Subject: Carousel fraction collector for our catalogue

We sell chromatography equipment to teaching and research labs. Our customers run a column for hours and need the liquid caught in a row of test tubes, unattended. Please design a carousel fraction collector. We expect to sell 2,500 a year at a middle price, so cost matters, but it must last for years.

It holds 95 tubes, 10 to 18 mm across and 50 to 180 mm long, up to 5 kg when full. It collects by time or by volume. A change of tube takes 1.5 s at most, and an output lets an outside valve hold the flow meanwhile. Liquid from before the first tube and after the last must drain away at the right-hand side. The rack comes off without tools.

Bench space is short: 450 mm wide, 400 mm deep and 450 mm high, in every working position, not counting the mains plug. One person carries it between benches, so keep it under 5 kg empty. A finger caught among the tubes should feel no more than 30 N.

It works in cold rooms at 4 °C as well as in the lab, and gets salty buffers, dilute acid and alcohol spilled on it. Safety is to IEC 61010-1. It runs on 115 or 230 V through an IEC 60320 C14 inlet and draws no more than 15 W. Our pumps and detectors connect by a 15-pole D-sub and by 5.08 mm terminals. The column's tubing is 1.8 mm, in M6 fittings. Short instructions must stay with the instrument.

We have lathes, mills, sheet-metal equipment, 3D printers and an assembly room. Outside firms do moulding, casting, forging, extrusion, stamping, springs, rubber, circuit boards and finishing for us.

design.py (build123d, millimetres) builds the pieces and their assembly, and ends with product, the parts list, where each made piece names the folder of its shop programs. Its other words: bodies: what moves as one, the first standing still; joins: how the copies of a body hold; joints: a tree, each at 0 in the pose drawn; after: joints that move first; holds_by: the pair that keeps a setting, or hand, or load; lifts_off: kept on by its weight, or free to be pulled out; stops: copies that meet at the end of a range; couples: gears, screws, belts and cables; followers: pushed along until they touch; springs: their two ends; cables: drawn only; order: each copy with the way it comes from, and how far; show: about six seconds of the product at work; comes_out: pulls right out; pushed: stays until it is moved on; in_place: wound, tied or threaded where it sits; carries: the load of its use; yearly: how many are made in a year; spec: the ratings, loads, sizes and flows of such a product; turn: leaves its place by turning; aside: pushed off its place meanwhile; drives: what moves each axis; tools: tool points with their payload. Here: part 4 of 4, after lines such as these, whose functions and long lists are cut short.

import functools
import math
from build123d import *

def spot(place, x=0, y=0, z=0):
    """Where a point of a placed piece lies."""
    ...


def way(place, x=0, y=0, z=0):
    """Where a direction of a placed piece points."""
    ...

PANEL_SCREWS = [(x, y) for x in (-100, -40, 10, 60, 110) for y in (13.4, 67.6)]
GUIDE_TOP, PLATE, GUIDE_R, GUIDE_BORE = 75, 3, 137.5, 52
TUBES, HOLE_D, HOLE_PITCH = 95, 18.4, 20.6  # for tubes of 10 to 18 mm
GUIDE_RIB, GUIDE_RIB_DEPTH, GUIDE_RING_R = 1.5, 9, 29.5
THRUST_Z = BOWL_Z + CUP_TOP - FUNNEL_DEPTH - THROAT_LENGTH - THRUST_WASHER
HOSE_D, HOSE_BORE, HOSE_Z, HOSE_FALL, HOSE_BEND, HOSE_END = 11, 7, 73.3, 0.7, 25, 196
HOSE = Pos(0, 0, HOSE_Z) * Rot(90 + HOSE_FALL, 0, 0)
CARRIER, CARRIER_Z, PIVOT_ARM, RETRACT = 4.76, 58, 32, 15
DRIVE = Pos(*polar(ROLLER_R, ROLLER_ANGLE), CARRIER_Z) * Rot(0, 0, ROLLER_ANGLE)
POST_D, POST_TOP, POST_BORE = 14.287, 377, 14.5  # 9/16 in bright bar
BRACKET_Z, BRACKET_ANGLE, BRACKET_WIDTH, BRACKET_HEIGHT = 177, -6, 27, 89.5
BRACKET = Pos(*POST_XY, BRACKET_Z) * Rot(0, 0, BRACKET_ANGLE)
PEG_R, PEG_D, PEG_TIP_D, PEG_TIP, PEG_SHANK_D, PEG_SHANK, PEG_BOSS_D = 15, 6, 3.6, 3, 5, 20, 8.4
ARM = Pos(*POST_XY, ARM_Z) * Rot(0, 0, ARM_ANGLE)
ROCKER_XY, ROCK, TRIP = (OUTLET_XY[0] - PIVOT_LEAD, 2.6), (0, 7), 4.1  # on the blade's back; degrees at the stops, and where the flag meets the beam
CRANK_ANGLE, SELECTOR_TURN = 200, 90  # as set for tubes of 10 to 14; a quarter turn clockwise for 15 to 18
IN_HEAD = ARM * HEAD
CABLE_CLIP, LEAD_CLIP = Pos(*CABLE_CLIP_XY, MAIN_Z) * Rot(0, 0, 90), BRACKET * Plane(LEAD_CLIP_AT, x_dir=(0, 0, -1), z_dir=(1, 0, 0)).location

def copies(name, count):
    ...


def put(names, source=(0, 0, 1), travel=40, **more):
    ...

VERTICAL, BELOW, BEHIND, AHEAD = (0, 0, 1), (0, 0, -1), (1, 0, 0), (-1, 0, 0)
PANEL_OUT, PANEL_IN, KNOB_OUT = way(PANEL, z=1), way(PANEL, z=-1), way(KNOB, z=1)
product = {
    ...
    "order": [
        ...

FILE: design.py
        {"group": "key panel", "steps": [
            put("Panel plate-1"), put(["Clinch nut-1", "Clinch nut-2"], travel=4), put(copies("Panel standoff", len(PANEL_SCREWS)), PANEL_OUT), put("Overlay-1", PANEL_OUT),
            put("Key frame-1", PANEL_IN), put("Display window-1", PANEL_OUT), put(["Number keys-1", *copies("Command keys", 2)], PANEL_IN),
            {"group": "panel board", "steps": [put("Panel board-1"), put("Panel ribbon header-1", PANEL_IN)]},
            put("@panel board", PANEL_IN), put(copies("Panel board screw", len(PANEL_SCREWS)), PANEL_IN)]},
        put("@key panel", travel=80), put(copies("Card rail", 2), BELOW), put(copies("Panel screw", 2), BELOW), put(copies("Foot", 4), BELOW),
        put("Instruction card-1", AHEAD, 170), put(copies("Card stop screw", 2), BELOW),
        {"group": "deck", "steps": [
            put("Cover-1"), put("Panel gasket-1", BELOW, 80),
            {"group": "drive", "steps": [
                put("Carrier-1"), put("Bush-1", BELOW), put("Roller bush-1"), put("Spring anchor-1"),
                {"group": "motor", "steps": [put(["Gearmotor-1", "Gearmotor shaft-1"]), put("Roller shaft-1"), put("Set screw-1", way(DRIVE, x=1), 10)]},
                put("@motor", BELOW, 70), put(copies("Motor screw", 4))]},
            put("@drive", BELOW, 110), put("Pivot screw-1", BELOW, 70), put("Spring anchor-2", BELOW, 80), put("Carrier spring-1", BELOW, 80),
            {"group": "spindle", "steps": [put("Spindle-1"), {"group": "hose", "steps": [put("Drain hose-1"), put("Hose clip-1")]}, put("@hose", BELOW)]},
            put("@spindle"), put(copies("Spindle screw", 3), travel=80),
            put("Post-1"), put("Post washer-1", BELOW, 60), put("Post screw-1", BELOW, 70), put(copies("Case pillar", 4), BELOW, 70),
            *[put(name, BELOW, 80) for name in ("Earth tag-4", "Earth lock washer-4", "Earth screw-1")]]},
        put("@deck", travel=90), put(copies("Case screw", 4), BELOW),
        put("Roller skirt-1"), put("Drive sleeve-1"), put("Roller cap-1"), put("Roller screw-1"), put("Thrust washer-1"),
        {"group": "rack", "steps": [
            put("Bowl-1"), put("Tube support-1", travel=80), put("Tube holder-1", travel=50),
            {"group": "guide", "steps": [put("Tube guide-1"), put(copies("Tube spring", TUBES), BELOW, PLATE + GUIDE_RIB_DEPTH + 2)]}, put("@guide")]},
        put("@rack", travel=80),
        {"group": "delivery arm", "steps": [
            put("Bracket-1"), put("Clamp nut-1", way(BRACKET, y=1), 10),
            {"group": "knob", "steps": [put("Lock knob-1"), put("Clamp bolt-1", KNOB_OUT, 55), put("Knob cap-1", KNOB_OUT)]},
            put("Knob washer-1", KNOB_OUT), put("@knob", KNOB_OUT), {"put": ["Arm spring-1"], "path": [(0, 0, -5), way(ARM, x=60)]},
            {"group": "arm", "steps": [
                put("Arm shell-1"), put("Arm bush-1", BELOW), put("Arm bush-2"), put("Arm peg-1", BELOW),
                {"group": "selector", "steps": [put("Selector shaft-1"), put("Selector O-ring-1")]}, put("@selector", BELOW, 50), put("Selector knob-1"),
                put("Tubing holder-1"), put("Tubing O-ring-1"), put("Tubing nut-1"),
                {"group": "sensor", "steps": [put("Sensor board-1"), put(["Optical switch-1", "Sensor header-1"], BELOW)]}, put("@sensor", BELOW), put(copies("Sensor board screw", 2), BELOW),
                put(copies("Arm pillar", 2), BELOW), put(["Arm screw-1", "Arm screw-2"]),
                {"group": "paddle", "steps": [put("Paddle-1"), put("Flag pin-1"), put("Sensor lever-1", way(IN_HEAD, y=1), 10), put("Paddle pin-1")]}, put("@paddle", BELOW),
                # The finished lead goes small plug first through bracket and cover to the sensor board; the split grommet is then shut round it
                {"group": "arm cover", "steps": [put("Arm cover-1"), put("Lead grommet-1", BELOW)]}, put("@arm cover", BELOW),
                put(["Arm screw-3", "Arm screw-4", "Arm cover screw-1"], BELOW)]},
            {"put": ["@arm"], "path": [(0, 0, PEG_TIP + 1), way(ARM, x=60)], "aside": {"Arm spring-1": (0, 0, 9)}},  # a finger squeezes the spring meanwhile
            put("Cable clip-2", way(LEAD_CLIP, z=1), 15), put("Lead clip screw-1", way(LEAD_CLIP, z=1))]},
        put("@delivery arm", travel=210), put("Arm plug-1", BEHIND),
    ],
    "show": [
        {"move": {"knob": 360, "carrier": RETRACT}, "seconds": 0.4}, {"move": {"height.slide": 25, "height.turn": -BRACKET_ANGLE, "carrier": 0}, "seconds": 0.5}, {"move": {"knob": 0}, "seconds": 0.4},
        {"move": {"arm.slide": 10, "selector": SELECTOR_TURN}, "seconds": 0.4}, {"move": {"arm.turn": 43}, "seconds": 0.7}, {"move": {"arm.slide": 0}, "seconds": 0.3},
        *[step for tube_number in (1, 2, 3) for step in ({"move": {"roller": 232 * tube_number, "paddle": ROCK[1]}, "seconds": 0.35}, {"move": {"paddle": ROCK[0]}, "seconds": 0.2})],
        {"move": {"roller": 5400, "arm.turn": 17}, "seconds": 2, "steady": True}, {"move": {"arm.turn": 0}, "seconds": 0.5},
    ],
    "carries": [{"on": ["Bowl-1"], "newtons": 50}],
    "spec": {"grams": 4500, "size": [None, None, POST_TOP], "volts": 230, "watts": 15,
             "flows": [{"of": "water", "bar": 0.01, "in": (0, 0, THRUST_Z - 2), "out": spot(HOSE, z=HOSE_END - 2), "bore": 5}]},
}
